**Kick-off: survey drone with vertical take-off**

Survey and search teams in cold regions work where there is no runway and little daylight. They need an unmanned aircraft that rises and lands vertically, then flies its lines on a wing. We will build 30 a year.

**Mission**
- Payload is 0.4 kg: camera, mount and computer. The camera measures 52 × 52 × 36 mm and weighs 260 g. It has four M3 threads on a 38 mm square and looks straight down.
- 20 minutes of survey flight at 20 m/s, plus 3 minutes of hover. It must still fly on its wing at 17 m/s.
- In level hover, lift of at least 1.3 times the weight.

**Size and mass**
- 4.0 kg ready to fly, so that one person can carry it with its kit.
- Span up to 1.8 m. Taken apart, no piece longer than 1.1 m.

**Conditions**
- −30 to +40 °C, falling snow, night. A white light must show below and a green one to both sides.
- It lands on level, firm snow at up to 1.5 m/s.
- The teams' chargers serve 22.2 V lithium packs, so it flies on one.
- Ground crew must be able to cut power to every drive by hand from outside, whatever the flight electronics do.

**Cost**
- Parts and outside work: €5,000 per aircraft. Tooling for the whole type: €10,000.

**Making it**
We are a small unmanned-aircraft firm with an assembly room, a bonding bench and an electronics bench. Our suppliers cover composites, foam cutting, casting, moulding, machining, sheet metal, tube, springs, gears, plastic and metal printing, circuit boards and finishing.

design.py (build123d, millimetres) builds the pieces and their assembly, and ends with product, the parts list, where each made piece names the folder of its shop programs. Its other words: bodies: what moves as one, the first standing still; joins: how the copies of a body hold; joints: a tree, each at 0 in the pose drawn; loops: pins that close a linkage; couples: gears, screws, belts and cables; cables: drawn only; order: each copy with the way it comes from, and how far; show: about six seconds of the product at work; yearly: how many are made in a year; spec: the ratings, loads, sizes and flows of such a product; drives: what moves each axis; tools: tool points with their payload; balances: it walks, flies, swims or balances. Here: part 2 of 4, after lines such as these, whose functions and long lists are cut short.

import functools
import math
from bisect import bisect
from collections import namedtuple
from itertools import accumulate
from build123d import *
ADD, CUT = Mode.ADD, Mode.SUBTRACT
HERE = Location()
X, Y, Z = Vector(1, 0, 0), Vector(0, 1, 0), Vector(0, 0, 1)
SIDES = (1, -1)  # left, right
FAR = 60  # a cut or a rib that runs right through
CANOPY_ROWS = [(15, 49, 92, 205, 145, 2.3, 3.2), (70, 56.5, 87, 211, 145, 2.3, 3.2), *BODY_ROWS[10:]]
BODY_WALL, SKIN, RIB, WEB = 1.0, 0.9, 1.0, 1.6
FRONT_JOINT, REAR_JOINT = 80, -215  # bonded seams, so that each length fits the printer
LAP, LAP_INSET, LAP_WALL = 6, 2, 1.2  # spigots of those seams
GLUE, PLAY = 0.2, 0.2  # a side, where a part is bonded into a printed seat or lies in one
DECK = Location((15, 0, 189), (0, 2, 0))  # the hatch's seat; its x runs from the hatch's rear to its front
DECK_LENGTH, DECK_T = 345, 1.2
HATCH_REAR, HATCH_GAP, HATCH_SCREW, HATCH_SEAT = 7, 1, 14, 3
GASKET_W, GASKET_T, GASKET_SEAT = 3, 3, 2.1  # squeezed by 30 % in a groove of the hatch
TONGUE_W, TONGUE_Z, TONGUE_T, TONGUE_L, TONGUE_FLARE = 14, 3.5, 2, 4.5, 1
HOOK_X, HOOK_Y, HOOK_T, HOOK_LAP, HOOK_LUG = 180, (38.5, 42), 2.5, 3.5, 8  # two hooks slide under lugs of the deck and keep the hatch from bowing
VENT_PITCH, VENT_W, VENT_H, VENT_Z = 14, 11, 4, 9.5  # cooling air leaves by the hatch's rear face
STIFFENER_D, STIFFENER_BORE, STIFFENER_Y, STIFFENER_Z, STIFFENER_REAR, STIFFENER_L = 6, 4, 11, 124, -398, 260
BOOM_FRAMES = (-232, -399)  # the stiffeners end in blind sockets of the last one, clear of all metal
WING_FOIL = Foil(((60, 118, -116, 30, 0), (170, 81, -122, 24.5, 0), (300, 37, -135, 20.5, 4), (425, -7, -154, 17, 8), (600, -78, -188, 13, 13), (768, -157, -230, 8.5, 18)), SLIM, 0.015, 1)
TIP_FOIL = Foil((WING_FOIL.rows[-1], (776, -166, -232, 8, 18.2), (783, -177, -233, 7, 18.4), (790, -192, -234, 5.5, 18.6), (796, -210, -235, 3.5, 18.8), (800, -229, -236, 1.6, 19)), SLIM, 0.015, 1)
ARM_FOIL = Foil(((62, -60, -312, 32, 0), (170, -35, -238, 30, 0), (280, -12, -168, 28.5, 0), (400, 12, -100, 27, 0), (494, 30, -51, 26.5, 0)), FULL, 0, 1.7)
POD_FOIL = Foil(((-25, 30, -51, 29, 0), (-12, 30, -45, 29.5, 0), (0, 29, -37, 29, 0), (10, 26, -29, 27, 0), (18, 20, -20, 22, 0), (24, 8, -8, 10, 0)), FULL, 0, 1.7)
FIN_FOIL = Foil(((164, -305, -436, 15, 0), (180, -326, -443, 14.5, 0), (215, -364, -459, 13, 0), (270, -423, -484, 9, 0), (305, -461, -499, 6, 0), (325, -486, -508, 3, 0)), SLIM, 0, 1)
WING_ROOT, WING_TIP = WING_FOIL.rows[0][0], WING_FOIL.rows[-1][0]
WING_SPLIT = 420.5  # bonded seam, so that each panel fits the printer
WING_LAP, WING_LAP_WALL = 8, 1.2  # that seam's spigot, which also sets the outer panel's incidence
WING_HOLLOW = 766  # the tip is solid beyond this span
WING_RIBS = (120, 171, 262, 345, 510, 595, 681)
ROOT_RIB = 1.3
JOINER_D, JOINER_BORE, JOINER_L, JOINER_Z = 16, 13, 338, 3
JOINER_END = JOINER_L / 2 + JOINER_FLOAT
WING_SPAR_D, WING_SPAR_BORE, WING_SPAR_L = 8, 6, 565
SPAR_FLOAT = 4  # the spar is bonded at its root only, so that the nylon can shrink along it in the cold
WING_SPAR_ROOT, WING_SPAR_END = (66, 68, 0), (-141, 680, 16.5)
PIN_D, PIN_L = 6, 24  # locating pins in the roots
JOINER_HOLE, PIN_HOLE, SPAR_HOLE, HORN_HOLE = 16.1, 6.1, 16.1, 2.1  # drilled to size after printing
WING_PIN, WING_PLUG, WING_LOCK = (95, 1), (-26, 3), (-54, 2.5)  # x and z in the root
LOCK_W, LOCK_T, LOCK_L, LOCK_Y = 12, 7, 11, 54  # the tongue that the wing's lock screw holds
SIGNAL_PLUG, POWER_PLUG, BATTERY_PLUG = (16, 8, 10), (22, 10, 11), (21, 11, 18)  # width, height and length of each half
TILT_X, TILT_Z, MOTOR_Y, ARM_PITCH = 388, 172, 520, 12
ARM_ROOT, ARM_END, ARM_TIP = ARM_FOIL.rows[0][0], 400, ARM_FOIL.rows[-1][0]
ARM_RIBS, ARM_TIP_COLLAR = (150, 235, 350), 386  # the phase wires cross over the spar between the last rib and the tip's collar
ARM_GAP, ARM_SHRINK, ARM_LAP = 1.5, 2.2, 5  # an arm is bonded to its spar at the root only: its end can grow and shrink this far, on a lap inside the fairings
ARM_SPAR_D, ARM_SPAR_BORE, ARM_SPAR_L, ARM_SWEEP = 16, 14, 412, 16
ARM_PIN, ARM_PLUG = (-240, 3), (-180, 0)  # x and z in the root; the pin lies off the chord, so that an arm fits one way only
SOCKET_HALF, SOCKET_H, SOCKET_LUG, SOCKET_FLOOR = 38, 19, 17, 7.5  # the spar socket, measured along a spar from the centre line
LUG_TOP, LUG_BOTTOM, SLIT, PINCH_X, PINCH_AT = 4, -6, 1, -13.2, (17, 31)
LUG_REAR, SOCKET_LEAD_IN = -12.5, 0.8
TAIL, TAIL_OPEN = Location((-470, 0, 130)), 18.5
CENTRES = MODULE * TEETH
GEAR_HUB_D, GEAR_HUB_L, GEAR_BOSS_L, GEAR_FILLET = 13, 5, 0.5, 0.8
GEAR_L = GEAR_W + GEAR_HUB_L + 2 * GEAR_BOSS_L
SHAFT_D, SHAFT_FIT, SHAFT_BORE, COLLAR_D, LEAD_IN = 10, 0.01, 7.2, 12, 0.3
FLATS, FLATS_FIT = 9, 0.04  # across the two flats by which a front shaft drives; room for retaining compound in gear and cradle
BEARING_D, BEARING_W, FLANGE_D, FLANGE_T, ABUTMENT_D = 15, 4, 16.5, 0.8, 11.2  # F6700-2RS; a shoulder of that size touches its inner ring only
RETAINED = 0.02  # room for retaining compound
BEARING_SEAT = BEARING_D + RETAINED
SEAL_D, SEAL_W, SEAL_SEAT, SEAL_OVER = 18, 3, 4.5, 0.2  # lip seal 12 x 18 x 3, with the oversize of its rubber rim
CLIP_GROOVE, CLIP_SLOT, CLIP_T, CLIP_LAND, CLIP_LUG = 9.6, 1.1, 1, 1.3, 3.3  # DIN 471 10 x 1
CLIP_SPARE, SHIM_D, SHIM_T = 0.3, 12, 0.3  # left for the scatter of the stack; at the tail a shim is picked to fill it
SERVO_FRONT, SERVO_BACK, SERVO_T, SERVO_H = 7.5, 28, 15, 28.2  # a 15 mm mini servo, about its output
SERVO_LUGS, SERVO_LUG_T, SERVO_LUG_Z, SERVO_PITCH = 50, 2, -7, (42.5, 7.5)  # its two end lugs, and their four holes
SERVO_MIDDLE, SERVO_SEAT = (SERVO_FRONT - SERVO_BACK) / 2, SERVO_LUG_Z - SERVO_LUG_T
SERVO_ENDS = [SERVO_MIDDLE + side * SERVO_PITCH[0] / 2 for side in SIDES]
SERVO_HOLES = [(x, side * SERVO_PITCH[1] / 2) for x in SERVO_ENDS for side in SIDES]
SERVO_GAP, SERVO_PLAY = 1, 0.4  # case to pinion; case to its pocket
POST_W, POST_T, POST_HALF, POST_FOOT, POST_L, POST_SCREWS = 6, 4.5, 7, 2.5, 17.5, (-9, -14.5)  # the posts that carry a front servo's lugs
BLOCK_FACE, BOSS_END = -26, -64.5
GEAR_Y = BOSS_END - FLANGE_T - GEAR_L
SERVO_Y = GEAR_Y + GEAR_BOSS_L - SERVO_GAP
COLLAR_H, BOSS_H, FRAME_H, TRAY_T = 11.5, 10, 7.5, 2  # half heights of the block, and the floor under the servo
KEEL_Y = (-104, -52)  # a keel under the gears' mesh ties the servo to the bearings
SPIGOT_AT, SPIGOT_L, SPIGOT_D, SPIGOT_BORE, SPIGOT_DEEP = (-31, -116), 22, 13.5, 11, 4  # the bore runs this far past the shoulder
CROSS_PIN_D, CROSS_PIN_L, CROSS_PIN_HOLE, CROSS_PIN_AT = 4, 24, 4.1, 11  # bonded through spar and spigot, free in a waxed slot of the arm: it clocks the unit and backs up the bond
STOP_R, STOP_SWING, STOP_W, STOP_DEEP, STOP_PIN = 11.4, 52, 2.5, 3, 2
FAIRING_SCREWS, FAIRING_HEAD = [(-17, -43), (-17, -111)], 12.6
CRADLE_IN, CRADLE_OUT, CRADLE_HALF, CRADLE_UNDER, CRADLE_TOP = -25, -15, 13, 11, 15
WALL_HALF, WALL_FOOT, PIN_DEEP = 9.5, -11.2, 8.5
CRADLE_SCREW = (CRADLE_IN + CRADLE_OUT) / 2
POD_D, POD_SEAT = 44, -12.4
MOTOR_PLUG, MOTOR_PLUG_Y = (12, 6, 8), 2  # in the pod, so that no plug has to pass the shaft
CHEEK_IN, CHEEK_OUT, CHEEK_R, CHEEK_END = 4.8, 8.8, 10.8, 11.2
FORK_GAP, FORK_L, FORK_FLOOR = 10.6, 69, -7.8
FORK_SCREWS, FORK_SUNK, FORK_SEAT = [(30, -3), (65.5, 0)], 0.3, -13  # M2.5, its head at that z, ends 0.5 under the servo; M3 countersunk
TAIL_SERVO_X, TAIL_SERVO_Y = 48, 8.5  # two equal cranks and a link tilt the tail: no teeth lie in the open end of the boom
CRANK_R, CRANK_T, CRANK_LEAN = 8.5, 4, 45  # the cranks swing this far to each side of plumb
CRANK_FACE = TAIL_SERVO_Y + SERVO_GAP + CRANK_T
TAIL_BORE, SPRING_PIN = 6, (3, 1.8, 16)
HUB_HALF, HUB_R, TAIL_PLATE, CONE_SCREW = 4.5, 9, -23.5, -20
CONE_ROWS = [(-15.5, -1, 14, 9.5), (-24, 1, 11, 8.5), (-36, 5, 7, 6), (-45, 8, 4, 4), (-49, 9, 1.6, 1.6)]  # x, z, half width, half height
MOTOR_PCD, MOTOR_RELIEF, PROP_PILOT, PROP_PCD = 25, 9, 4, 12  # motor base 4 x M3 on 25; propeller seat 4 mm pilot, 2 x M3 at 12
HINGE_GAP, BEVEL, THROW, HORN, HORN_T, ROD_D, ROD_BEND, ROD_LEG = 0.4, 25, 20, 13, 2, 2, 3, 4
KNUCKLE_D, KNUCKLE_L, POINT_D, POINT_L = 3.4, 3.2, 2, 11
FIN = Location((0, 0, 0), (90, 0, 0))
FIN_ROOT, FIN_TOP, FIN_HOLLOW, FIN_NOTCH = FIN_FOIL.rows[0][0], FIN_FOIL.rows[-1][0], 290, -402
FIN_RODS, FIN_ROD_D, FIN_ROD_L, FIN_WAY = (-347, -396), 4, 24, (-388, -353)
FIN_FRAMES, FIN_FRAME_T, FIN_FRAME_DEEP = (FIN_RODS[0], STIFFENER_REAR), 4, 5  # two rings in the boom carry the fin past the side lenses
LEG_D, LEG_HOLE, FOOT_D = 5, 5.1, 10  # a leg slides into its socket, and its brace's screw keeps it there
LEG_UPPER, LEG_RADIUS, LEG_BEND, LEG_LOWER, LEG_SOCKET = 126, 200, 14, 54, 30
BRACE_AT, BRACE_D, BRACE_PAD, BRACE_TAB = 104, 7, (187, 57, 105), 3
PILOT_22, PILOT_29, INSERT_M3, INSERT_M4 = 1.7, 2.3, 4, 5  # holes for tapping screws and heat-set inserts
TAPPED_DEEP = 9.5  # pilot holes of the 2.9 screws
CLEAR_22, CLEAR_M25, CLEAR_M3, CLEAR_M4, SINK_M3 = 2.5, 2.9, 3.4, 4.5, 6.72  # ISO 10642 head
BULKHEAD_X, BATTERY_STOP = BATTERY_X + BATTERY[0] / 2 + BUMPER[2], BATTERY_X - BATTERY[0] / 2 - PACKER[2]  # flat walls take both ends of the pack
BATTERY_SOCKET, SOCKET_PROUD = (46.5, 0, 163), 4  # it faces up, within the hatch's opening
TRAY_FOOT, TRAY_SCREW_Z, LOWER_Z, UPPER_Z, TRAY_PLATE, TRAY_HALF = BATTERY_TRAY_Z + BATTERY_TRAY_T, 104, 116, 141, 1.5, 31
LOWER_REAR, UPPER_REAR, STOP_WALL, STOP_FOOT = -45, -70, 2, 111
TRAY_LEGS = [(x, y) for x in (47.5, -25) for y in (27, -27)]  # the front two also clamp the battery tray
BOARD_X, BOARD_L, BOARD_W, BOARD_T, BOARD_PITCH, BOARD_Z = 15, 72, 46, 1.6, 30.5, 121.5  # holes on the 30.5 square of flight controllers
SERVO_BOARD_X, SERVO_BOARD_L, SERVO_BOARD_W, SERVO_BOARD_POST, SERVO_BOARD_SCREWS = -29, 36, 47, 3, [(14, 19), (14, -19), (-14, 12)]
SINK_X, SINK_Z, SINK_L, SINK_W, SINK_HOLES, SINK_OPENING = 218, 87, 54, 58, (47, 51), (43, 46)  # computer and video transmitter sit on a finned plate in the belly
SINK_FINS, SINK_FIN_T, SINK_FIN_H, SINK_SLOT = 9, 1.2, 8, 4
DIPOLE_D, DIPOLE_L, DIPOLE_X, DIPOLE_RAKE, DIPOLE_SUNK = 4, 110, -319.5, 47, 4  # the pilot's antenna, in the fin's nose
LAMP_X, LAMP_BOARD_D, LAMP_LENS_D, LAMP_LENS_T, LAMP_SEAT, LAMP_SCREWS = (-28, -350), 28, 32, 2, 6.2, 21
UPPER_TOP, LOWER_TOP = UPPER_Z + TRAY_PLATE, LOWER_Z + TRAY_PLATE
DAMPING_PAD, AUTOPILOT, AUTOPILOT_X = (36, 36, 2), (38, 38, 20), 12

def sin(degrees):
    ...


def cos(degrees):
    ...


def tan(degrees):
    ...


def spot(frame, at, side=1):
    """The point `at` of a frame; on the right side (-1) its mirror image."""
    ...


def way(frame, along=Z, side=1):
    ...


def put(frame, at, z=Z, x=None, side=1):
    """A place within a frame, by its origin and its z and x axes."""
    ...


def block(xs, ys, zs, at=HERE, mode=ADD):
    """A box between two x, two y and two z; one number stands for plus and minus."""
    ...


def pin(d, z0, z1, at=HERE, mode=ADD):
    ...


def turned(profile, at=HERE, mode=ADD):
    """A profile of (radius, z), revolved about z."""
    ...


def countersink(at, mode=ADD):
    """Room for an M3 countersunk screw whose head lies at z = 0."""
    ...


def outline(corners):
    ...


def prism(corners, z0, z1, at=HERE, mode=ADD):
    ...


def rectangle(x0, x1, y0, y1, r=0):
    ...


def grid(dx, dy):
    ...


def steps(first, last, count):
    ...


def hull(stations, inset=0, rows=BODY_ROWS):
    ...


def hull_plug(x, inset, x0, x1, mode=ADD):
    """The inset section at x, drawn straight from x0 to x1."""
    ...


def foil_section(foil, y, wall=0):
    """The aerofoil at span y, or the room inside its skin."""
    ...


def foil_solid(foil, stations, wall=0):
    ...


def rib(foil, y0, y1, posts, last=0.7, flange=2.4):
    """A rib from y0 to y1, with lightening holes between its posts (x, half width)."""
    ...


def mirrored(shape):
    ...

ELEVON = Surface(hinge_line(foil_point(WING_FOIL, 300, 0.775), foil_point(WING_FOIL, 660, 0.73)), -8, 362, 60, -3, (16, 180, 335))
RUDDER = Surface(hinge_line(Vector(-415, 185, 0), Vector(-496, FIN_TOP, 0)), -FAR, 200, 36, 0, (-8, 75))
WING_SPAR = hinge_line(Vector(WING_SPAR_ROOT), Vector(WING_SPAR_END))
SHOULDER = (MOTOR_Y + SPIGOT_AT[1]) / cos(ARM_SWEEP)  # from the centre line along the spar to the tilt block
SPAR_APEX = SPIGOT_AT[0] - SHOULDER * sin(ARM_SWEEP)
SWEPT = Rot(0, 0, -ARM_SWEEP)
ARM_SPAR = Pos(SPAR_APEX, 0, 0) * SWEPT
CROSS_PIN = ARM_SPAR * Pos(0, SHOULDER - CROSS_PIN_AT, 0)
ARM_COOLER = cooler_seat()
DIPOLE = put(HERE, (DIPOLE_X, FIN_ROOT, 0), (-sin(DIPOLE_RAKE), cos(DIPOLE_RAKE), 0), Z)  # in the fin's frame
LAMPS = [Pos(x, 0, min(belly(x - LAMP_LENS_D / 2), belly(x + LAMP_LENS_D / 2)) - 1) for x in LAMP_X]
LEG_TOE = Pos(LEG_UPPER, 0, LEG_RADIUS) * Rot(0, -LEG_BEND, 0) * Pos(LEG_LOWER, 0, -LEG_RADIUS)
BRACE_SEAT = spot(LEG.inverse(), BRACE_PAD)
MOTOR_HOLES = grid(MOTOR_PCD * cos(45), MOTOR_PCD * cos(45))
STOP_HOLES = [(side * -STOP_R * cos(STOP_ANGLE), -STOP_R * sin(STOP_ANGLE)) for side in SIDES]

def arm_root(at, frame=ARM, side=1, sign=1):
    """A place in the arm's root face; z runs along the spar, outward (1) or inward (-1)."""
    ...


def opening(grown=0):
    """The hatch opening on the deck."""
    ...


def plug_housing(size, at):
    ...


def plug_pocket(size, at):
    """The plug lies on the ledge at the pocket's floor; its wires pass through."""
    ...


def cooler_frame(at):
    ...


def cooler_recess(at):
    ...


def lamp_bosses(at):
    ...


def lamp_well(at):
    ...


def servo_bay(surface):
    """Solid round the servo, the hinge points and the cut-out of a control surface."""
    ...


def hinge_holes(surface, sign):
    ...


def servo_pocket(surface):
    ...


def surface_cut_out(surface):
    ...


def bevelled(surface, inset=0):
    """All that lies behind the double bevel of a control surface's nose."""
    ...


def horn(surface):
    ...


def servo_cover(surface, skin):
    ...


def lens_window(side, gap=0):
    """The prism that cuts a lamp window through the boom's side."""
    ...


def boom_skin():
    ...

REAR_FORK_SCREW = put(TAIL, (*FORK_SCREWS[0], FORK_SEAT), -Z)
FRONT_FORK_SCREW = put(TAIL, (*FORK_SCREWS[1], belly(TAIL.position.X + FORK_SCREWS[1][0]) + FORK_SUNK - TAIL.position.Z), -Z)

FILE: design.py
def make_boom():
    outside, room = boom_skin()
    rods = [Pos(x, 0, FIN_ROOT) for x in FIN_RODS]
    stiffeners = [put(HERE, (STIFFENER_REAR, side * STIFFENER_Y, STIFFENER_Z), X) for side in SIDES]
    with BuildPart() as frames:
        block((REAR_JOINT - LAP - 1, REAR_JOINT + 2), FAR, (FAR, 220))
        for x in BOOM_FRAMES:
            block((x - 0.75, x + 0.75), FAR, (FAR, STIFFENER_Z + 4.5))
        for x in FIN_FRAMES:
            with BuildPart():
                block(FIN_FRAME_T / 2, FAR, (FAR, FIN_ROOT), Pos(x, 0, 0))
                hull_plug(x, FIN_FRAME_DEEP, x - FIN_FRAME_T, x + FIN_FRAME_T, CUT)
        for at in stiffeners:
            pin(STIFFENER_D + 2.4, -1.5, 14, at)
        block((17, FORK_L + 1), 7, (-FAR, -CHEEK_R), TAIL)  # the fork lies between these two pads
        block((1, CHEEK_END), CHEEK_OUT, (CHEEK_R + PLAY, FAR), TAIL)
        lamp_bosses(LAMPS[1])
        for at in rods:
            pin(FIN_ROD_D + 3, -FIN_ROD_L / 2 - 1.5, 0, at)
    with BuildPart() as root:  # the fin's root, up to the rudder
        extrude(Face(foil_section(FIN_FOIL, FIN_ROOT)).moved(FIN), amount=22, dir=-Z)
        block((FIN_NOTCH - FAR, FIN_NOTCH), FAR, (100, 200), mode=CUT)
    with BuildPart() as boom:
        add(outside)
        add(root.part)
        pin(LAMP_LENS_D + 3, 0, LAMP_SEAT + 1, LAMPS[1])
        with BuildPart(mode=CUT):
            add(room)
            add(frames.part, mode=CUT)
        with BuildPart(mode=CUT):
            block((-FAR, 0), FAR, FAR, TAIL)  # round cheeks beside the tilt shaft
            pin(25, -FAR, FAR, put(TAIL, (0, 0, 0), Y), CUT)
            block((-FAR, 0), TAIL_OPEN, FAR, TAIL)
            block((-1, CRADLE_HALF + 2.5), TAIL_OPEN, (-FAR, 0), TAIL)
            hull_plug(REAR_JOINT, LAP_INSET, REAR_JOINT - LAP - 2, REAR_JOINT + 2)
            lamp_well(LAMPS[1])
            prism(rectangle(*FIN_WAY, -3.5, 3.5, 3), FIN_ROOT - 24, FIN_ROOT + 1)
            pin(DIPOLE_D, -20, DIPOLE_SUNK, FIN * DIPOLE)  # the antenna's cable
            for at in rods:
                pin(FIN_ROD_D + 2 * GLUE, -FIN_ROD_L / 2, 1, at)
            countersink(FRONT_FORK_SCREW)
            pin(CLEAR_M25, -4, 1, REAR_FORK_SCREW)
            pin(5.2, 0, 4, REAR_FORK_SCREW)
            for at in stiffeners:
                pin(STIFFENER_D + 1.5 * GLUE, -GLUE, BOOM_FRAMES[0] + 2 - STIFFENER_REAR, at)
                turned([(0, 10.5), (3.7, 14.2), (0, 14.2)], at)  # lead-in
        with BuildPart(mode=CUT):
            for side in SIDES:
                add(lens_window(side, GLUE))
            for x in FIN_FRAMES:  # the rings run on behind the lenses
                add(hull((x - FIN_FRAME_T, x + FIN_FRAME_T), BODY_WALL + GLUE), mode=CUT)
    return boom.part


def side_lens(side):
    outside, room = boom_skin()
    with BuildPart() as lens:
        add(lens_window(side))
        add(outside, mode=Mode.INTERSECT)
        add(room, mode=CUT)
    return lens.part


def make_right_lens():
    return side_lens(-1)


def make_left_lens():
    return mirrored(side_lens(-1))


def make_hatch():
    first, last = CANOPY_ROWS[0][0], DECK.position.X + DECK_LENGTH + 6
    screw = DECK * Pos(HATCH_SCREW, 0, 0)
    post, toe = HOOK_X - 1, HOOK_X + HOOK_LAP
    with BuildPart() as hooks:
        for side in SIDES:
            block((post - HOOK_T, post), (side * HOOK_Y[0], side * FAR), (GASKET_SEAT + 0.2, FAR), DECK)
        add(hull(steps(first, last, 14), SKIN / 2, CANOPY_ROWS), mode=Mode.INTERSECT)
        for side in SIDES:  # the toe's ramp draws the hatch down as it slides forward
            prism([(post - HOOK_T, -2 * HOOK_T - 0.5), (toe, -2 * HOOK_T - 0.5), (toe, -HOOK_T - 1), (HOOK_X + 1, -HOOK_T), (post, -HOOK_T), (post, 4), (post - HOOK_T, 4)],
                  *sorted(side * y for y in HOOK_Y), DECK * Rot(90, 0, 0))
    with BuildPart() as hatch:
        add(hull(steps(first, last, 14), 0, CANOPY_ROWS))
        block((HATCH_REAR, DECK_LENGTH - 0.4), FAR + 10, (HATCH_GAP, FAR), DECK, Mode.INTERSECT)
        with BuildPart(mode=CUT):
            add(hull(steps(first, last, 14), SKIN, CANOPY_ROWS))
            block((HATCH_REAR + 1.2, DECK_LENGTH - 1.9), FAR + 10, (GASKET_SEAT + 1.3, FAR), DECK, Mode.INTERSECT)
            pin(9, 0, FAR, screw, CUT)
        with BuildPart():
            prism([(-1, 0), (TONGUE_L - 1, 0), (TONGUE_L, 0.3), (TONGUE_L, TONGUE_T - 0.8), (TONGUE_L - 2, TONGUE_T), (-1, TONGUE_T)], -TONGUE_W / 2, TONGUE_W / 2, DECK * Pos(DECK_LENGTH, 0, TONGUE_Z) * Rot(90, 0, 0))
            block((DECK_LENGTH - 4, DECK_LENGTH - 1), TONGUE_W / 2, (0, HATCH_GAP + 0.5), DECK)  # this foot brings the tongue level with its slot
            pin(7.5, 0, HATCH_GAP + 0.5, screw)  # this foot sets the gasket's squeeze
        with BuildPart(mode=CUT):
            prism(opening(), 0, GASKET_SEAT + 1.7, DECK)
            prism(opening(GASKET_W + 0.7), -1, GASKET_SEAT, DECK)
            pin(CLEAR_M3, -1, 5, screw)
            pin(6.5, HATCH_SEAT, FAR, screw)
            for k in (-1.5, -0.5, 0.5, 1.5):
                prism(rectangle(k * VENT_PITCH - VENT_W / 2, k * VENT_PITCH + VENT_W / 2, VENT_Z - VENT_H, VENT_Z, 1.5), HATCH_REAR - 1, HATCH_REAR + 1.6, put(DECK, (0, 0, 0), X, Y))
        add(hooks.part)
    return hatch.part


# ================================================================ Wing, fin and their control surfaces

def wing_spar_x(y):
    return WING_SPAR_ROOT[0] + (WING_SPAR_END[0] - WING_SPAR_ROOT[0]) * (y - WING_SPAR_ROOT[1]) / (WING_SPAR_END[1] - WING_SPAR_ROOT[1])


def wing_frames(first, last):
    """Ribs, shear web and servo bay of the panel between two spans."""
    with BuildPart() as frames:
        block(WEB / 2, (-10, WING_SPAR_L + SPAR_FLOAT + 2), FAR, WING_SPAR)
        for y in WING_RIBS:
            on_joiner = y < JOINER_END + 5  # these ribs pass the spar's load to the joiner
            if first < y < last:
                add(rib(WING_FOIL, y, y + (WEB if on_joiner else RIB), [(wing_spar_x(y), 6.5), *[(5, 16)] * on_joiner], 0.68))
        for y in (*WING_RIBS[:-1], WING_SPLIT):  # collars that the spar slides in
            if first < y <= last:
                pin(WING_SPAR_D + 2.4, -6, 6, put(WING_SPAR, (0, (y - WING_SPAR_ROOT[1]) / way(WING_SPAR, Y).Y, 0), Y))
        servo_bay(ELEVON)
    return frames.part


def wing_spar_bore():
    pin(WING_SPAR_D + 2 * PLAY, 0, WING_SPAR_L + SPAR_FLOAT, put(WING_SPAR, (0, 0, 0), Y))
    block(WEB / 2 + GLUE, (0, WING_SPAR_L - 20), WING_SPAR_D / 2 + 1.5 * PLAY, WING_SPAR)  # the web's edges stand clear of the spar


def seam_room(gap=0):
    """What the seam's spigot fills: all ahead of the elevon's hinge wall."""
    with BuildPart() as room:
        block((-300, 100), (WING_SPLIT - 1, WING_SPLIT + WING_LAP + gap), FAR)
        block((-FAR - 20, HINGE_GAP + RIB + GLUE - gap), (0, ELEVON.end), FAR, ELEVON.hinge, CUT)
    return room.part


@functools.cache
def inner_wing_skin():
    return foil_solid(WING_FOIL, steps(WING_ROOT, WING_SPLIT, 7))


@functools.cache
def make_left_inner_wing():
    root = lambda at, z=Y: put(HERE, (at[0], WING_ROOT, at[1]), z)
    joiner = put(HERE, (0, 0, JOINER_Z), Y)
    with BuildPart() as frames:
        add(wing_frames(WING_ROOT, WING_SPLIT))
        add(rib(WING_FOIL, WING_SPLIT - 1.2, WING_SPLIT + 1, [(wing_spar_x(WING_SPLIT), 7)], 0.68, 3))
        add(rib(WING_FOIL, WING_ROOT - 1, WING_ROOT + ROOT_RIB, [(WING_PIN[0] + 4, 11), (wing_spar_x(WING_ROOT), 7), (-30, 42)], 0.86))
        pin(JOINER_D + 2, WING_ROOT - 1, JOINER_END + 5, joiner)
        block(RIB / 2, (WING_ROOT, JOINER_END + 1.5), FAR)
        pin(WING_SPAR_D + 2.4, -1.5, 14, put(WING_SPAR, (0, 0, 0), Y))
        pin(PIN_D + 3, -1, PIN_L / 2 + 1.5, root(WING_PIN))
        plug_housing(SIGNAL_PLUG, root(WING_PLUG))
        block(LOCK_W / 2, 20, (-1, 5), root(WING_LOCK))
    with BuildPart() as spigot:
        lap = (WING_SPLIT - 1, WING_SPLIT + WING_LAP + 1)
        add(foil_solid(WING_FOIL, lap, SKIN + GLUE))
        add(seam_room(), mode=Mode.INTERSECT)
        with BuildPart(mode=CUT):
            add(foil_solid(WING_FOIL, (lap[0] - 1, lap[1]), SKIN + GLUE + WING_LAP_WALL))
            block(WEB / 2, (0, WING_SPAR_L), FAR, WING_SPAR, CUT)
    with BuildPart() as wing:
        add(inner_wing_skin())
        with BuildPart(mode=CUT):
            add(foil_solid(WING_FOIL, steps(WING_ROOT - 0.5, WING_SPLIT + 0.5, 7), SKIN))
            add(frames.part, mode=CUT)
        add(spigot.part)
        prism([(-LOCK_W / 2, 1), (-LOCK_W / 2, -LOCK_L, 4), (LOCK_W / 2, -LOCK_L, 4), (LOCK_W / 2, 1)], -LOCK_T / 2, LOCK_T / 2, Pos(WING_LOCK[0], WING_ROOT, WING_LOCK[1]))
        with BuildPart(mode=CUT):
            surface_cut_out(ELEVON)
            servo_pocket(ELEVON)
            wing_spar_bore()
            turned([(0, WING_ROOT - 1), (JOINER_HOLE / 2, WING_ROOT - 1), (JOINER_HOLE / 2, JOINER_END), (0, JOINER_END + JOINER_HOLE / 2 / tan(59))], joiner)
            pin(6, JOINER_END - 1.5, JOINER_END + 6.5, joiner)
            turned([(0, WING_ROOT - 1), (JOINER_D / 2 + 1.6, WING_ROOT - 1), (0, WING_ROOT + JOINER_D / 2 + 0.6)], joiner)  # lead-in
            pin(PIN_D + 2 * GLUE, -1, PIN_L / 2, root(WING_PIN))
            plug_pocket(SIGNAL_PLUG, root(WING_PLUG))
            pin(INSERT_M4, -LOCK_T, LOCK_T, Pos(WING_LOCK[0], LOCK_Y, WING_LOCK[1]))
    return wing.part


@functools.cache
def make_left_outer_wing():
    with BuildPart() as frames:
        add(wing_frames(WING_SPLIT, WING_TIP))
        add(seam_room(GLUE), mode=CUT)
    with BuildPart() as wing:
        add(foil_solid(WING_FOIL, steps(WING_SPLIT, WING_TIP, 6)))
        add(foil_solid(TIP_FOIL, [row[0] for row in TIP_FOIL.rows]))
        with BuildPart(mode=CUT):
            add(foil_solid(WING_FOIL, steps(WING_SPLIT - 0.5, WING_HOLLOW, 6), SKIN))
            add(frames.part, mode=CUT)
        with BuildPart(mode=CUT):
            surface_cut_out(ELEVON)
            wing_spar_bore()
    return wing.part


@functools.cache
def make_left_elevon():
    first, last = (spot(ELEVON.hinge, (0, y, 0)).Y for y in (ELEVON.start - 20, ELEVON.end + 10))
    marks = (0, *ELEVON.points, ELEVON.end)
    with BuildPart() as blank:
        bevelled(ELEVON)
    with BuildPart() as inside:
        bevelled(ELEVON, RIB)
        for y in marks[:-1]:
            block((-POINT_L - 4, 1), (y - 3, y + 3), FAR, ELEVON.hinge, CUT)
    with BuildPart() as elevon:
        add(foil_solid(WING_FOIL, steps(first, last, 7)))
        add(blank.part, mode=Mode.INTERSECT)
        with BuildPart(mode=CUT):
            add(foil_solid(WING_FOIL, steps(first, last, 7), SKIN))
            add(inside.part, mode=Mode.INTERSECT)
        with BuildPart():
            horn(ELEVON)
        with BuildPart(mode=CUT):
            hinge_holes(ELEVON, -1)
            for a, b in zip((ELEVON.start, *marks), marks):  # the loose powder leaves by these
                block((-4, 1), ((a + b) / 2 - min(4, (b - a) / 2 - 3.5), (a + b) / 2 + min(4, (b - a) / 2 - 3.5)), 2, ELEVON.hinge)
    return elevon.part


@functools.cache
def make_left_servo_cover():
    return servo_cover(ELEVON, inner_wing_skin())


def make_right_inner_wing():
    return mirrored(make_left_inner_wing())


def make_right_outer_wing():
    return mirrored(make_left_outer_wing())


def make_right_elevon():
    return mirrored(make_left_elevon())


def make_right_servo_cover():
    return mirrored(make_left_servo_cover())


@functools.cache
def fin_skin():
    return foil_solid(FIN_FOIL, steps(FIN_ROOT, FIN_TOP, 11))


@functools.cache
def fin_room():
    return foil_solid(FIN_FOIL, steps(FIN_ROOT - 0.5, FIN_HOLLOW, 9), SKIN + 0.1).moved(Pos(-0.7, 0, 0))  # set back from the raked leading edge


def make_fin():
    rods = [put(HERE, (x, FIN_ROOT, 0), Y) for x in FIN_RODS]
    with BuildPart() as frames:
        add(rib(FIN_FOIL, FIN_ROOT - 1, FIN_ROOT + ROOT_RIB, [(FIN_RODS[0] + 17, 22)], 0.62))
        pin(DIPOLE_D + 2.5, -5, 18, DIPOLE)  # the antenna is bonded here, and steadied near its tip
        block(FAR, DIPOLE_D / 2 + 1.5, (DIPOLE_L - 10, DIPOLE_L - 8), DIPOLE)
        servo_bay(RUDDER)
        block((FIN_NOTCH - FAR, FIN_RODS[1] + 12), (FIN_ROOT - 1, FIN_ROOT + FIN_ROD_L - 4), FAR)
        for at in rods:
            block(FIN_ROD_D / 2 + 1.2, FAR, (-1, FIN_ROD_L / 2 + 1.2), at)
    with BuildPart() as fin:
        add(fin_skin())
        with BuildPart(mode=CUT):
            add(fin_room())
            add(frames.part, mode=CUT)
        with BuildPart(mode=CUT):
            surface_cut_out(RUDDER)
            servo_pocket(RUDDER)
            pin(DIPOLE_D + 2 * GLUE, -5, DIPOLE_L + DIPOLE_SUNK, DIPOLE)
            for at in rods:
                pin(FIN_ROD_D + 2 * GLUE, -1, FIN_ROD_L / 2, at)
    return fin.part


def make_rudder():
    first, last = 4, RUDDER.points[-1] - 4  # hollow from the horn to the upper hinge
    with BuildPart() as inside:
        bevelled(RUDDER, RIB)
        block(FAR, (first, last), FAR, RUDDER.hinge, Mode.INTERSECT)
        add(fin_room(), mode=Mode.INTERSECT)
        for y in steps(first, last, 5)[1:-1]:  # the loose powder leaves by these
            block((-4, 1), (y - 6, y + 6), 2.1, RUDDER.hinge)
    with BuildPart() as rudder:
        bevelled(RUDDER)
        block((-600, 0), (0, FIN_ROOT + 1.5), FAR, mode=CUT)
        add(fin_skin(), mode=Mode.INTERSECT)
        add(inside.part, mode=CUT)
        with BuildPart():
            horn(RUDDER)
        with BuildPart(mode=CUT):
            hinge_holes(RUDDER, -1)
    return rudder.part


def make_fin_servo_cover():
    return servo_cover(RUDDER, fin_skin())


# ================================================================ Arms and nacelles

def arm_spar_x(y):
    return SPAR_APEX + y * tan(ARM_SWEEP)


def cross_pin_slot(width, top):
    half = width / 2
    prism(rectangle(-half, half, -half - ARM_GAP, half + ARM_SHRINK, half), -FAR, top, CROSS_PIN)

@functools.cache
def make_left_arm():
    spar, end = put(ARM_SPAR, (0, 0, 0), Y), ARM_END - ARM_GAP
    with BuildPart() as frames:
        add(rib(ARM_FOIL, ARM_ROOT - 1, ARM_ROOT + ROOT_RIB, [(arm_spar_x(ARM_ROOT), 13), (ARM_PLUG[0], 15), (ARM_PIN[0], 8)], 0.86))
        add(rib(ARM_FOIL, end - ROOT_RIB, end + 1, [(arm_spar_x(end), 10.5)], 0.82, 3))
        for y in ARM_RIBS:
            add(rib(ARM_FOIL, y, y + RIB, [(arm_spar_x(y), 10.5)], 0.82))
        for y0, y1 in ((ARM_ROOT - 3, ARM_ROOT + 10), *((y - 4, y + 4) for y in ARM_RIBS), (ARM_TIP_COLLAR, end + 3)):  # the spar is bonded in the first collar and slides in the others; the last one hoops the tilt block's spigot
            pin(ARM_SPAR_D + 2.4, y0 / cos(ARM_SWEEP), y1 / cos(ARM_SWEEP), spar)
        cross_pin_slot(CROSS_PIN_D + 4, FAR)
        pin(PIN_D + 3, -3, PIN_L / 2 + 1.5, arm_root(ARM_PIN, HERE))
        plug_housing(POWER_PLUG, arm_root(ARM_PLUG, HERE))
        cooler_frame(ARM_COOLER)
    with BuildPart() as lap:
        add(foil_solid(ARM_FOIL, (end - 1, end + ARM_LAP), SKIN + 2 * PLAY))
        add(foil_solid(ARM_FOIL, (end - 2, end + ARM_LAP + 1), 2 * SKIN + 2 * PLAY), mode=CUT)
    with BuildPart() as arm:
        add(foil_solid(ARM_FOIL, steps(ARM_ROOT, end, 6)))
        with BuildPart(mode=CUT):
            add(foil_solid(ARM_FOIL, steps(ARM_ROOT - 0.5, end + 0.5, 6), SKIN))
            add(frames.part, mode=CUT)
        add(lap.part)
        with BuildPart(mode=CUT):
            pin(ARM_SPAR_D + 1.5 * GLUE, 0, SHOULDER + 10, spar)
            cross_pin_slot(CROSS_PIN_HOLE, CROSS_PIN_L / 2)  # from below; blind, so that the top stays smooth
            pin(PIN_D + 2 * GLUE, -4, PIN_L / 2, arm_root(ARM_PIN, HERE))
            plug_pocket(POWER_PLUG, arm_root(ARM_PLUG, HERE))
            cooler_recess(ARM_COOLER)
    return arm.part


def make_right_arm():
    return mirrored(make_left_arm())


@functools.cache
def make_upper_fairing():
    """Half of the arm's tip, round the tilt block. Turned over, the two halves of the left arm fit the right one."""
    unit = Pos(0, MOTOR_Y, 0)
    with BuildPart() as frames:
        block(FAR + 40, (ARM_TIP - 1.2, ARM_TIP + 1), FAR)
        for x, y in FAIRING_SCREWS:
            pin(7, FRAME_H, FAR, unit * Pos(x, y))
    with BuildPart() as fairing:
        add(foil_solid(ARM_FOIL, steps(ARM_END, ARM_TIP, 4)))
        with BuildPart(mode=CUT):
            add(foil_solid(ARM_FOIL, steps(ARM_END - 0.5, ARM_TIP + 0.5, 4), SKIN))
            add(frames.part, mode=CUT)
        with BuildPart(mode=CUT):
            block(FAR + 60, (ARM_END - 1, ARM_TIP + 1), (-FAR, 0))
            block((COLLAR_REAR - PLAY, BLOCK_FRONT + PLAY), (COLLAR_END - 0.5, 0), COLLAR_H + PLAY, unit)
            for x, y in FAIRING_SCREWS:
                countersink(unit * Pos(x, y, FAIRING_HEAD))
    return fairing.part


def make_lower_fairing():
    with BuildPart() as fairing:
        add(make_upper_fairing())
        mirror(about=Plane.XY, mode=Mode.REPLACE)
    return fairing.part


def pod_bowl(inset):
    r = POD_D / 2 - inset
    bowl = outline([(0, -12 + inset), (r, -12 + inset, 13 - inset), (r, CRADLE_TOP - 0.3 + inset), (0, CRADLE_TOP - 0.3 + inset)])
    revolve(bowl.moved(Rot(90, 0, 0)), Axis.Z)


@functools.cache
def make_left_pod():
    spans, pitched, screw = [row[0] for row in POD_FOIL.rows], Rot(0, -ARM_PITCH, 0), Pos(0, CRADLE_SCREW, POD_SEAT)
    (half, low), plug = (size / 2 for size in MOTOR_PLUG[:2]), Pos(0, MOTOR_PLUG_Y, 0)
    with BuildPart() as rest:  # the motor's plug lies in it, and can't part there
        block(RIB / 2, MOTOR_PLUG[2], (-FAR, -low), plug)
        block(half + PLAY + RIB, MOTOR_PLUG[2] + PLAY + RIB, (-low - RIB, CRADLE_UNDER), plug)
        block(half + PLAY, MOTOR_PLUG[2] + PLAY, (-low, FAR), plug, CUT)
        block(half - 1, FAR, (-low, FAR), plug, CUT)
    with BuildPart() as pod:
        add(foil_solid(POD_FOIL, spans).moved(pitched))
        pod_bowl(0)
        with BuildPart(mode=CUT):
            add(foil_solid(POD_FOIL, [spans[0] - 0.5, *spans[1:-1]], 1.2).moved(pitched))
            pod_bowl(1.2)
            block(WALL_HALF + 1.7, (CRADLE_IN - 1, CRADLE_OUT + 1.5), (-FAR, -5), mode=CUT)
            add(rest.part, mode=CUT)
        with BuildPart(mode=CUT):
            block(WALL_HALF + PLAY, (CRADLE_IN - 1, CRADLE_OUT + PLAY), (WALL_FOOT, FAR))
            block(WALL_HALF + PLAY, (CRADLE_OUT, CRADLE_OUT + 3), (-7.5, FAR))  # room for the circlip
            block(CRADLE_HALF + 0.3, (CRADLE_IN - 1, CRADLE_HALF + 0.3), (CRADLE_UNDER - 3, FAR))
            pin(POD_D + 0.6, CRADLE_TOP - 0.3, FAR)
            pin(CLEAR_M3, -1, 3, screw)
            pin(6.2, -10, 0, screw)
    return pod.part


def make_right_pod():
    return mirrored(make_left_pod())


def make_tail_cone():
    screw = Pos(CONE_SCREW, 0, 2 - CRADLE_UNDER)
    with BuildPart() as cone:
        for x, z, half, high in CONE_ROWS:
            with BuildSketch(Plane((x, 0, z), x_dir=Y, z_dir=X)):
                Ellipse(half, high)
        loft()
        for x, z, half, high in CONE_ROWS[:3]:
            with BuildSketch(Plane((x, 0, z), x_dir=Y, z_dir=X)):
                Ellipse(half - 1.3, high - 1.3)
        loft(mode=CUT)
        block((TAIL_PLATE - 2, CONE_ROWS[0][0] - 0.3), 5, (-CRADLE_UNDER, -4))
        block((TAIL_PLATE - 2, TAIL_PLATE - PLAY), 5, (1 - CRADLE_TOP, -CRADLE_UNDER))  # this lip keys it to the cradle
        pin(CLEAR_M3, -3, 1, screw, CUT)
        pin(6.2, 0, FAR, screw, CUT)
    return cone.part


# ================================================================ Legs and trays

def make_front_leg():
    with BuildPart() as leg:
        with BuildLine() as path:
            upper = Line((0, 0, 0), (LEG_UPPER, 0, 0))
            bend = TangentArc(upper @ 1, spot(LEG_TOE, (-LEG_LOWER, 0, 0)), tangent=X)
            Line(bend @ 1, LEG_TOE.position)
        with BuildSketch(Plane.YZ):
            Circle(LEG_D / 2)
        sweep(path=path.wire())
    return leg.part


@functools.cache
def make_left_brace():
    eye, tab = Vector(BRACE_AT, 0, 0), BRACE_SEAT
    toward = Vector(0, -tab.Y, -tab.Z).normalized()
    top, foot = tab + toward * 8 + X * 3.2, eye - toward * 3
    seat = put(HERE, tab, X, toward)
    with BuildPart() as brace:
        pin(LEG_D + 5, -8, 5, put(HERE, eye, X))
        pin(BRACE_D, 0, (top - foot).length, Location(Plane(foot, z_dir=top - foot)))
        prism(rectangle(-4.5, 12.5, -4.5, 4.5, 4.4), 0, BRACE_TAB + 3, seat)
        pin(LEG_D + 2 * GLUE, -12, 12, put(HERE, eye, X), CUT)
        pin(CLEAR_M3, -1, 5, seat, CUT)
        pin(6.2, BRACE_TAB, 10, seat, CUT)
    return brace.part


def make_right_brace():
    return mirrored(make_left_brace())


def tray_outline(rear):
    return [(rear, -TRAY_HALF, 4), (BATTERY_STOP, -TRAY_HALF), (BATTERY_STOP, TRAY_HALF), (rear, TRAY_HALF, 4)]


def tray_slots(xs, z):
    for x0, x1 in xs:
        for y in (-7, 7):
            prism(rectangle(x0, x1, y - 3.5, y + 3.5, 3.4), z - 1, z + TRAY_PLATE + 1, mode=CUT)


def make_lower_tray():
    with BuildPart() as tray:
        prism(tray_outline(LOWER_REAR), LOWER_Z, LOWER_TOP)
        tray_slots([(-19, 4), (26, BATTERY_STOP - 3)], LOWER_Z)
        block((BATTERY_STOP - STOP_WALL, BATTERY_STOP), TRAY_HALF, (STOP_FOOT, UPPER_Z))  # the battery's rear stop
        for x, y in TRAY_LEGS[:2]:
            block((x, BATTERY_STOP), (y - 1, y + 1), (STOP_FOOT, UPPER_Z))
        for x, y in TRAY_LEGS:
            pin(6.5, TRAY_FOOT, UPPER_Z, Pos(x, y))
            pin(PILOT_29, TRAY_FOOT, TRAY_FOOT + TAPPED_DEEP, Pos(x, y), CUT)
            pin(PILOT_22, UPPER_Z - 6.5, UPPER_Z, Pos(x, y), CUT)
        for x, y in grid(BOARD_PITCH, BOARD_PITCH):
            pin(6.5, BOARD_Z - 8.5, BOARD_Z, Pos(BOARD_X + x, y))
            pin(PILOT_29, BOARD_Z - TAPPED_DEEP, BOARD_Z, Pos(BOARD_X + x, y), CUT)
    return tray.part


def make_upper_tray():
    (x, _, mouth), (wide, deep, high) = BATTERY_SOCKET, BATTERY_PLUG
    with BuildPart() as tray:
        prism(tray_outline(UPPER_REAR), UPPER_Z, UPPER_TOP)
        tray_slots([(AUTOPILOT_X - 14, AUTOPILOT_X + 14), (SERVO_BOARD_X - 6, SERVO_BOARD_X + 14)], UPPER_Z)
        prism(rectangle(SERVO_BOARD_X - 18, SERVO_BOARD_X - 10, -10.5, 4, 3), UPPER_Z, UPPER_TOP, mode=CUT)  # the servo board's supply comes up here
        block(deep / 2 + PLAY + 1.2, wide / 2 + PLAY + 1.2, (UPPER_Z, mouth - SOCKET_PROUD), Pos(x, 0))  # the battery's socket stands in this
        block(deep / 2 + PLAY, wide / 2 + PLAY, (mouth - high, mouth), Pos(x, 0), CUT)
        block(deep / 2 - 1.5, wide / 2 - 1.5, (UPPER_Z, mouth), Pos(x, 0), CUT)
        for x, y in SERVO_BOARD_SCREWS:
            pin(5.5, UPPER_Z - 2, UPPER_TOP + SERVO_BOARD_POST, Pos(SERVO_BOARD_X + x, y))
            pin(PILOT_22, UPPER_Z - 2, UPPER_TOP + SERVO_BOARD_POST, Pos(SERVO_BOARD_X + x, y), CUT)
        for x, y in TRAY_LEGS:
            pin(CLEAR_22, UPPER_Z, UPPER_TOP, Pos(x, y), CUT)
    return tray.part


# ================================================================ Machined pieces, all under covers

def swept(x, y, origin=(0, 0)):
    """A point given across and along a spar."""
    p = spot(Pos(*origin) * SWEPT, (x, y, 0))
    return p.X, p.Y


def socket_outline(grown=0, rear=SOCKET_H / 2):
    """The spar socket in plan, a chevron; rear: how far it reaches behind the spars."""
    front, rear, end = SOCKET_H / 2 + grown, rear + grown, SOCKET_HALF + grown
    left = [(*swept(front, end), 3), (*swept(-rear, end), 1)]
    return [(front / cos(ARM_SWEEP), 0, 10), *left, (-rear / cos(ARM_SWEEP), 0, 10), *((x, -y, r) for x, y, r in left[::-1])]


def lug_outline():
    """With the pinch lug, whose point is cut off flat."""
    corners = socket_outline(rear=SOCKET_LUG)
    half = (LUG_REAR - corners[3][0]) / tan(ARM_SWEEP)
    return [*corners[:3], (LUG_REAR, half, 10), (LUG_REAR, -half, 10), *corners[4:]]


SOCKET_BORES = [put(SWEPT, (0, 0, 0), Y, X, side) for side in SIDES]
PINCH_HOLES = [(x, side * y) for side in SIDES for x, y in (swept(PINCH_X, along) for along in PINCH_AT)]
SLIT_REACH = -5  # the slit runs from behind into both bores, to this x across a spar


def drilled(d, deep, at, point=118, mode=CUT):
    """A blind hole into -z, with the drill's point."""
    turned([(0, 1), (d / 2, 1), (d / 2, -deep), (0, -deep - d / 2 / tan(point / 2))], at, mode)


def lead_in(d, at, size=LEAD_IN):
    turned([(0, 0), (d / 2 + size, 0), (d / 2 + size - 1, -1), (0, -1)], at, CUT)


def make_spar_socket():
    with BuildPart() as socket:
        prism(socket_outline(), -SOCKET_H / 2, SOCKET_H / 2)
        prism(lug_outline(), LUG_BOTTOM, LUG_TOP)
        behind = [swept(SLIT_REACH, FAR), swept(-FAR, FAR)]
        prism([(SLIT_REACH / cos(ARM_SWEEP), 0), *behind, *((x, -y) for x, y in behind[::-1])], -SLIT / 2, SLIT / 2, mode=CUT)
        for at in SOCKET_BORES:
            drilled(ARM_SPAR_D, SOCKET_HALF - SOCKET_FLOOR, at * Pos(0, 0, SOCKET_HALF), 140)
            lead_in(ARM_SPAR_D, at * Pos(0, 0, SOCKET_HALF), SOCKET_LEAD_IN)
        for x, y in PINCH_HOLES:
            pin(CLEAR_M3, 0, LUG_TOP, Pos(x, y), CUT)
            pin(3, LUG_BOTTOM, 0, Pos(x, y), CUT)  # M3
    return socket.part


BLOCK_FRONT, BLOCK_REAR, COLLAR_REAR, COLLAR_END, FRAME_FRONT, GEAR_ROOM = 10.5, -58, -14, -35, -8, -48
POCKET_FRONT, POCKET_REAR, POCKET_END, POCKET_MOUTH = SERVO_FRONT + SERVO_PLAY - CENTRES, -SERVO_BACK - SERVO_PLAY - CENTRES, SERVO_Y - SERVO_H - 0.5, SERVO_Y - 1
POSTS = [(x - CENTRES, SERVO_Y + SERVO_SEAT) for x in SERVO_ENDS]  # where the lugs bear
POST_HOLES = [(x, y + along) for x, y in POSTS for along in POST_SCREWS]
SEAT_FRONT, SEAT_REAR, SEAT_START = -5, -55, POSTS[0][1] - POST_T - 1.7  # the posts' feet lie on the pocket's two walls
FLOOR_REAR, FLOOR_END = POCKET_REAR - 1.4, POCKET_END - 1.1
SERVO_POCKET = [(POCKET_FRONT, POCKET_MOUTH + 4), (POCKET_REAR, POCKET_MOUTH + 4), (POCKET_REAR, POCKET_END, 2.6), (POCKET_FRONT, POCKET_END, 2.6)]
POST_SEATS = [(0, SEAT_START + 4), (SEAT_REAR, SEAT_START + 4), (SEAT_REAR, POCKET_END, 2.6), (0, POCKET_END)]
BLOCK_OUTLINE = [
    (BLOCK_FRONT, BLOCK_FACE), (COLLAR_REAR, BLOCK_FACE), (COLLAR_REAR, COLLAR_END, 4), (-51, -66, 6), (BLOCK_REAR, -83, 6), (BLOCK_REAR, SPIGOT_AT[1] + (SPIGOT_AT[0] - BLOCK_REAR) * tan(ARM_SWEEP), 1),
    (*swept(13, 0, SPIGOT_AT), 1), (SEAT_FRONT, -113, 2), (SEAT_FRONT, -82, 2), (FRAME_FRONT, -79, 2.6), (FRAME_FRONT, BOSS_END, 2.6), (BLOCK_FRONT, BOSS_END)]
PINION_WINDOW = [(POCKET_FRONT, POCKET_MOUTH, 2.6), (FLOOR_REAR, POCKET_MOUTH, 6), (FLOOR_REAR, SEAT_START, 2.6), (SEAT_REAR, SEAT_START, 2.6), (SEAT_REAR, -83, 4),
                 (-48.5, -68.5, 4), (-22, GEAR_ROOM, 4), (POCKET_FRONT, GEAR_ROOM, 4)]
MESH_GAP = rectangle(POCKET_FRONT - 6, 0, POCKET_MOUTH, BOSS_END)
LUG_GAP = rectangle(FLOOR_REAR - 3, 0, SEAT_START, POCKET_MOUTH)
KEEL = [(POCKET_FRONT, KEEL_Y[1]), (POCKET_FRONT, KEEL_Y[0]), (SEAT_FRONT, KEEL_Y[0]), *BLOCK_OUTLINE[-4:-2], (FRAME_FRONT, KEEL_Y[1])]
COLLAR_OUTLINE = rectangle(COLLAR_REAR, BLOCK_FRONT, COLLAR_END, BLOCK_FACE)
BOSS_OUTLINE = [(BLOCK_FRONT, BLOCK_FACE), (COLLAR_REAR, BLOCK_FACE), (COLLAR_REAR, COLLAR_END), (POCKET_FRONT, COLLAR_END, 2.6), (POCKET_FRONT, BOSS_END), (BLOCK_FRONT, BOSS_END)]
KEELED_OUTLINE = [*BOSS_OUTLINE[:4], *KEEL[1:3], *BLOCK_OUTLINE[-4:]]  # the underside, level by level
FLOOR_OUTLINE = [*BOSS_OUTLINE[:4], *PINION_WINDOW[:2], (FLOOR_REAR, FLOOR_END), (SEAT_FRONT, FLOOR_END), *BLOCK_OUTLINE[-4:]]
SPIGOT = put(Pos(*SPIGOT_AT) * SWEPT, (0, 0, 0), -Y)
SPIGOT_HOLE = swept(0, -CROSS_PIN_AT, SPIGOT_AT)


def stop_slot(width=STOP_W):
    """The arc in which the stop pin runs, about z."""
    with BuildSketch(mode=Mode.PRIVATE) as slot:
        SlotArc(Edge.make_circle(STOP_R, start_angle=180 - STOP_SWING, end_angle=180 + STOP_SWING), width)
    return slot.face()


def make_tilt_block():
    face = put(HERE, (0, BLOCK_FACE, 0), Y)
    with BuildPart() as unit:
        prism(BLOCK_OUTLINE, -FRAME_H, FRAME_H)
        prism(BOSS_OUTLINE, 0, BOSS_H)
        prism(KEELED_OUTLINE, -BOSS_H, 0)
        prism(KEEL, -COLLAR_H, 0)
        prism(COLLAR_OUTLINE, -COLLAR_H, COLLAR_H)
        prism(FLOOR_OUTLINE, -FRAME_H - TRAY_T, -FRAME_H)
        prism(PINION_WINDOW, -FAR, FAR, mode=CUT)
        for pocket in (MESH_GAP, LUG_GAP, SERVO_POCKET):
            prism(pocket, -FRAME_H, FAR, mode=CUT)
        prism(POST_SEATS, -POST_FOOT, FAR, mode=CUT)
        turned([(0, 0), (SPIGOT_D / 2, 0), (SPIGOT_D / 2, SPIGOT_L - LEAD_IN), (SPIGOT_D / 2 - LEAD_IN, SPIGOT_L), (0, SPIGOT_L)], SPIGOT)
        drilled(SPIGOT_BORE, SPIGOT_L + SPIGOT_DEEP, SPIGOT * Pos(0, 0, SPIGOT_L), 140)
        pin(BEARING_SEAT, BOSS_END - BLOCK_FACE, 0, face, CUT)  # both seats in one bore
        pin(SEAL_D, -SEAL_SEAT, 0, face, CUT)
        lead_in(SEAL_D, face)
        pin(CROSS_PIN_HOLE, -FAR, FAR, Pos(SPIGOT_HOLE), CUT)
        extrude(stop_slot().moved(face), amount=STOP_DEEP, dir=-Y, mode=CUT)
        for x, y in FAIRING_SCREWS:
            pin(3, -FRAME_H, FRAME_H, Pos(x, y), CUT)  # M3
        for x, y in POST_HOLES:
            pin(2.5, -COLLAR_H, -POST_FOOT, Pos(x, y), CUT)  # M2.5
    return unit.part


POST_OUTLINE = [(0, -POST_HALF), (0, POST_HALF), (-POST_T, POST_HALF), (-POST_T, POST_FOOT, 1.6), (-POST_L, POST_FOOT), (-POST_L, -POST_FOOT), (-POST_T, -POST_FOOT, 1.6), (-POST_T, -POST_HALF)]


def make_servo_post():
    """A tee: the servo's lug is screwed to its head at x = 0, and its foot to the block."""
    with BuildPart() as post:
        prism(POST_OUTLINE, -POST_W / 2, POST_W / 2)
        for side in SIDES:
            pin(2, -POST_T - 2, 0, put(HERE, (0, side * SERVO_PITCH[1] / 2, 0), X), CUT)  # M2
        for x in POST_SCREWS:
            pin(CLEAR_M25, -POST_FOOT, POST_FOOT, put(HERE, (x, 0, 0), Y), CUT)
    return post.part


FORK_OUTLINE = [(-CHEEK_R, -CHEEK_OUT), (FORK_L, -CHEEK_OUT, 2), (FORK_L, CHEEK_OUT, 2), (-CHEEK_R, CHEEK_OUT), (-CHEEK_R, CHEEK_IN), (FORK_GAP, CHEEK_IN, 2.6), (FORK_GAP, -CHEEK_IN, 2.6), (-CHEEK_R, -CHEEK_IN)]
FORK_CHEEKS = [rectangle(-CHEEK_R, CHEEK_END, *sorted((side * CHEEK_IN, side * CHEEK_OUT))) for side in SIDES]
FORK_LUGS, FORK_BAY = TAIL_SERVO_Y + SERVO_SEAT, (TAIL_SERVO_X - SERVO_BACK - SERVO_PLAY, TAIL_SERVO_X + SERVO_FRONT + SERVO_PLAY)
FORK_POSTS = [[FORK_OUTLINE[0], (FORK_BAY[0], -CHEEK_OUT), (FORK_BAY[0], FORK_LUGS), (FORK_GAP, FORK_LUGS), *FORK_OUTLINE[-2:]],  # the servo's lugs bear on these; the rear one runs into the right cheek
              rectangle(FORK_BAY[1], TAIL_SERVO_X + SERVO_MIDDLE + SERVO_LUGS / 2, -CHEEK_OUT, FORK_LUGS)]
FORK_SERVO_HOLES = [(TAIL_SERVO_X + x, z) for x, z in SERVO_HOLES]


def make_tail_fork():
    with BuildPart() as fork:
        prism(FORK_OUTLINE, -CHEEK_R, FORK_FLOOR)
        for cheek in FORK_CHEEKS:
            prism(cheek, FORK_FLOOR, CHEEK_R)
        for post in FORK_POSTS:
            prism(post, FORK_FLOOR, SERVO_T / 2)
        with BuildPart(mode=CUT):  # the cradle swings round the cheeks, and stops 1 degree past each end on the floor and on their square corner
            block((-FAR, 0), FAR, (-FAR, 0))
            pin(2 * CHEEK_R, -FAR, FAR, put(HERE, (0, 0, 0), Y), CUT)
        pin(BEARING_SEAT, -FAR, FAR, put(HERE, (0, 0, 0), Y), CUT)  # both seats in one bore
        for side in SIDES:
            lead_in(BEARING_SEAT, put(HERE, (0, side * CHEEK_OUT, 0), Y * side))
        for x, z in FORK_SERVO_HOLES:
            pin(2, -CHEEK_OUT, FORK_LUGS, put(HERE, (x, 0, z), Y), CUT)  # M2
        for d, (x, y) in zip((2.5, 3), FORK_SCREWS):
            pin(d, -CHEEK_R, FORK_FLOOR, Pos(x, y), CUT)  # M2.5 and M3
    return fork.part


def double_d(length):
    """The bore that a front shaft's two flats drive."""
    with BuildPart() as bore:
        pin(SHAFT_D + FLATS_FIT, 0, length)
        block((FLATS + FLATS_FIT) / 2, FAR, FAR, mode=Mode.INTERSECT)
    return bore.part


def motor_holes():
    for x, y in MOTOR_HOLES:
        countersink(put(HERE, (x, y, CRADLE_UNDER), -Z), CUT)


CRADLE_PLATE, CRADLE_WALL = rectangle(-CRADLE_HALF, CRADLE_HALF, CRADLE_IN, CRADLE_HALF, 1), rectangle(-WALL_HALF, WALL_HALF, CRADLE_IN, CRADLE_OUT)


def make_front_cradle():
    with BuildPart() as cradle:
        prism(CRADLE_PLATE, CRADLE_UNDER, CRADLE_TOP)
        motor_holes()
        prism(CRADLE_WALL, WALL_FOOT, CRADLE_UNDER)
        pin(MOTOR_RELIEF, CRADLE_UNDER, CRADLE_TOP, mode=CUT)
        add(double_d(CRADLE_OUT - CRADLE_IN).moved(put(HERE, (0, CRADLE_IN, 0), Y, Z)), mode=CUT)
        lead_in(SHAFT_D, put(HERE, (0, CRADLE_IN, 0), -Y))
        pin(3, WALL_FOOT, 0, Pos(0, CRADLE_SCREW), CUT)  # M3, pod
        for x, z in STOP_HOLES:  # the stop pin goes into one on the left arm, into the other on the right
            pin(STOP_PIN + RETAINED, CRADLE_IN, CRADLE_OUT, put(HERE, (x, 0, z), Y), CUT)
    return cradle.part


TAIL_CRADLE_PLATE = rectangle(TAIL_PLATE, CRADLE_HALF, -CRADLE_HALF, CRADLE_HALF, 1)
HUB_OUTLINE = [(-HUB_R, -CRADLE_UNDER), (HUB_R, -CRADLE_UNDER), (HUB_R, HUB_R, HUB_R), (-HUB_R, HUB_R, HUB_R)]


def make_tail_cradle():
    """The motor hangs below it."""
    with BuildPart() as cradle:
        prism(TAIL_CRADLE_PLATE, -CRADLE_TOP, -CRADLE_UNDER)
        for x, y in MOTOR_HOLES:
            countersink(Pos(x, y, -CRADLE_UNDER), CUT)
        prism(HUB_OUTLINE, -HUB_HALF, HUB_HALF, Rot(90, 0, 0))
        pin(SHAFT_D, -HUB_HALF, HUB_HALF, put(HERE, (0, 0, 0), Y), CUT)  # H7
        lead_in(SHAFT_D, put(HERE, (0, HUB_HALF, 0), Y))
        pin(SPRING_PIN[0], -HUB_R - 1, HUB_R + 1, put(HERE, (0, 0, 0), X), CUT)
        pin(3, -CRADLE_TOP, -CRADLE_UNDER, Pos(CONE_SCREW, 0), CUT)  # M3, cone
    return cradle.part


JOURNAL = SHAFT_D - SHAFT_FIT  # g6
COLLAR_FROM = BLOCK_FACE - SEAL_SEAT + FLANGE_T
GEAR_GROOVE, CRADLE_GROOVE = GEAR_Y - CLIP_SPARE, CRADLE_OUT + CLIP_SPARE  # each groove's wall toward the shaft's middle
SHAFT_END, SHAFT_TIP = GEAR_GROOVE - CLIP_SLOT - CLIP_LAND, CRADLE_GROOVE + CLIP_SLOT + CLIP_LAND
FRONT_FLATS = ((SHAFT_END, GEAR_Y + GEAR_L + CLIP_SPARE), (CRADLE_IN, SHAFT_TIP))
TAIL_SHOULDER = CHEEK_OUT + FLANGE_T
TAIL_GROOVE = -TAIL_SHOULDER - SHIM_T
TAIL_SHAFT_END, CRANK_BACK = TAIL_GROOVE - CLIP_SLOT - CLIP_LAND, TAIL_SHOULDER + GEAR_BOSS_L
CRANK_OUTLINE = [(-6.5, -7.6, 5.5), (CRANK_R + 3.3, -2.8, 2.6), (CRANK_R + 3.3, 2.8, 2.6), (-6.5, 7.6, 5.5)]
PIN_WAY = Vector(sin(CRANK_LEAN), -cos(CRANK_LEAN), 0)  # of the spring pin, in the tail shaft


def clip_end(groove, sign):
    """A shaft's profile from a circlip's groove out to its end."""
    r, far = JOURNAL / 2, groove + sign * CLIP_SLOT
    return [(r, groove), (CLIP_GROOVE / 2, groove), (CLIP_GROOVE / 2, far), (r, far), (r, far + sign * (CLIP_LAND - LEAD_IN)), (r - LEAD_IN, far + sign * CLIP_LAND)]


def make_front_shaft():
    r, collar, bore, step = JOURNAL / 2, COLLAR_D / 2, SHAFT_BORE / 2, COLLAR_FROM + GEAR_BOSS_L
    with BuildPart() as shaft:
        turned([(bore, SHAFT_END), *clip_end(GEAR_GROOVE, -1)[::-1], (r, COLLAR_FROM), (ABUTMENT_D / 2, COLLAR_FROM), (ABUTMENT_D / 2, step), (collar, step),
                (collar, CRADLE_IN - LEAD_IN), (collar - LEAD_IN, CRADLE_IN), (r, CRADLE_IN), *clip_end(CRADLE_GROOVE, 1), (bore, SHAFT_TIP)])
        for span in FRONT_FLATS:
            for side in SIDES:
                block((side * FLATS / 2, side * FAR), FAR, span, mode=CUT)
    return shaft.part


def make_tail_shaft():
    """In one piece with its crank, which lies along x."""
    with BuildPart() as shaft:
        turned([(0, TAIL_SHAFT_END), *clip_end(TAIL_GROOVE, -1)[::-1], (JOURNAL / 2, TAIL_SHOULDER), (ABUTMENT_D / 2, TAIL_SHOULDER), (ABUTMENT_D / 2, CRANK_BACK), (0, CRANK_BACK)])
        prism(CRANK_OUTLINE, CRANK_BACK, CRANK_FACE)
        pin(TAIL_BORE, TAIL_SHAFT_END, CRANK_FACE, mode=CUT)
        pin(3, CRANK_BACK, CRANK_FACE, Pos(CRANK_R, 0), CUT)  # M3
        pin(SPRING_PIN[0], -SHAFT_D, SHAFT_D, put(HERE, (0, 0, 0), PIN_WAY, Z), CUT)
    return shaft.part


def make_servo_crank():
    with BuildPart() as crank:
        prism(CRANK_OUTLINE, 0, CRANK_T)
        prism(spline(), 0, CRANK_T, mode=CUT)
        pin(3, 0, CRANK_T, Pos(CRANK_R, 0), CUT)  # M3
    return crank.part


SINK_PITCH = SINK_FIN_T + SINK_SLOT
SINK_OUTLINE = rectangle(-SINK_L / 2, SINK_L / 2, -SINK_W / 2, SINK_W / 2, 3)
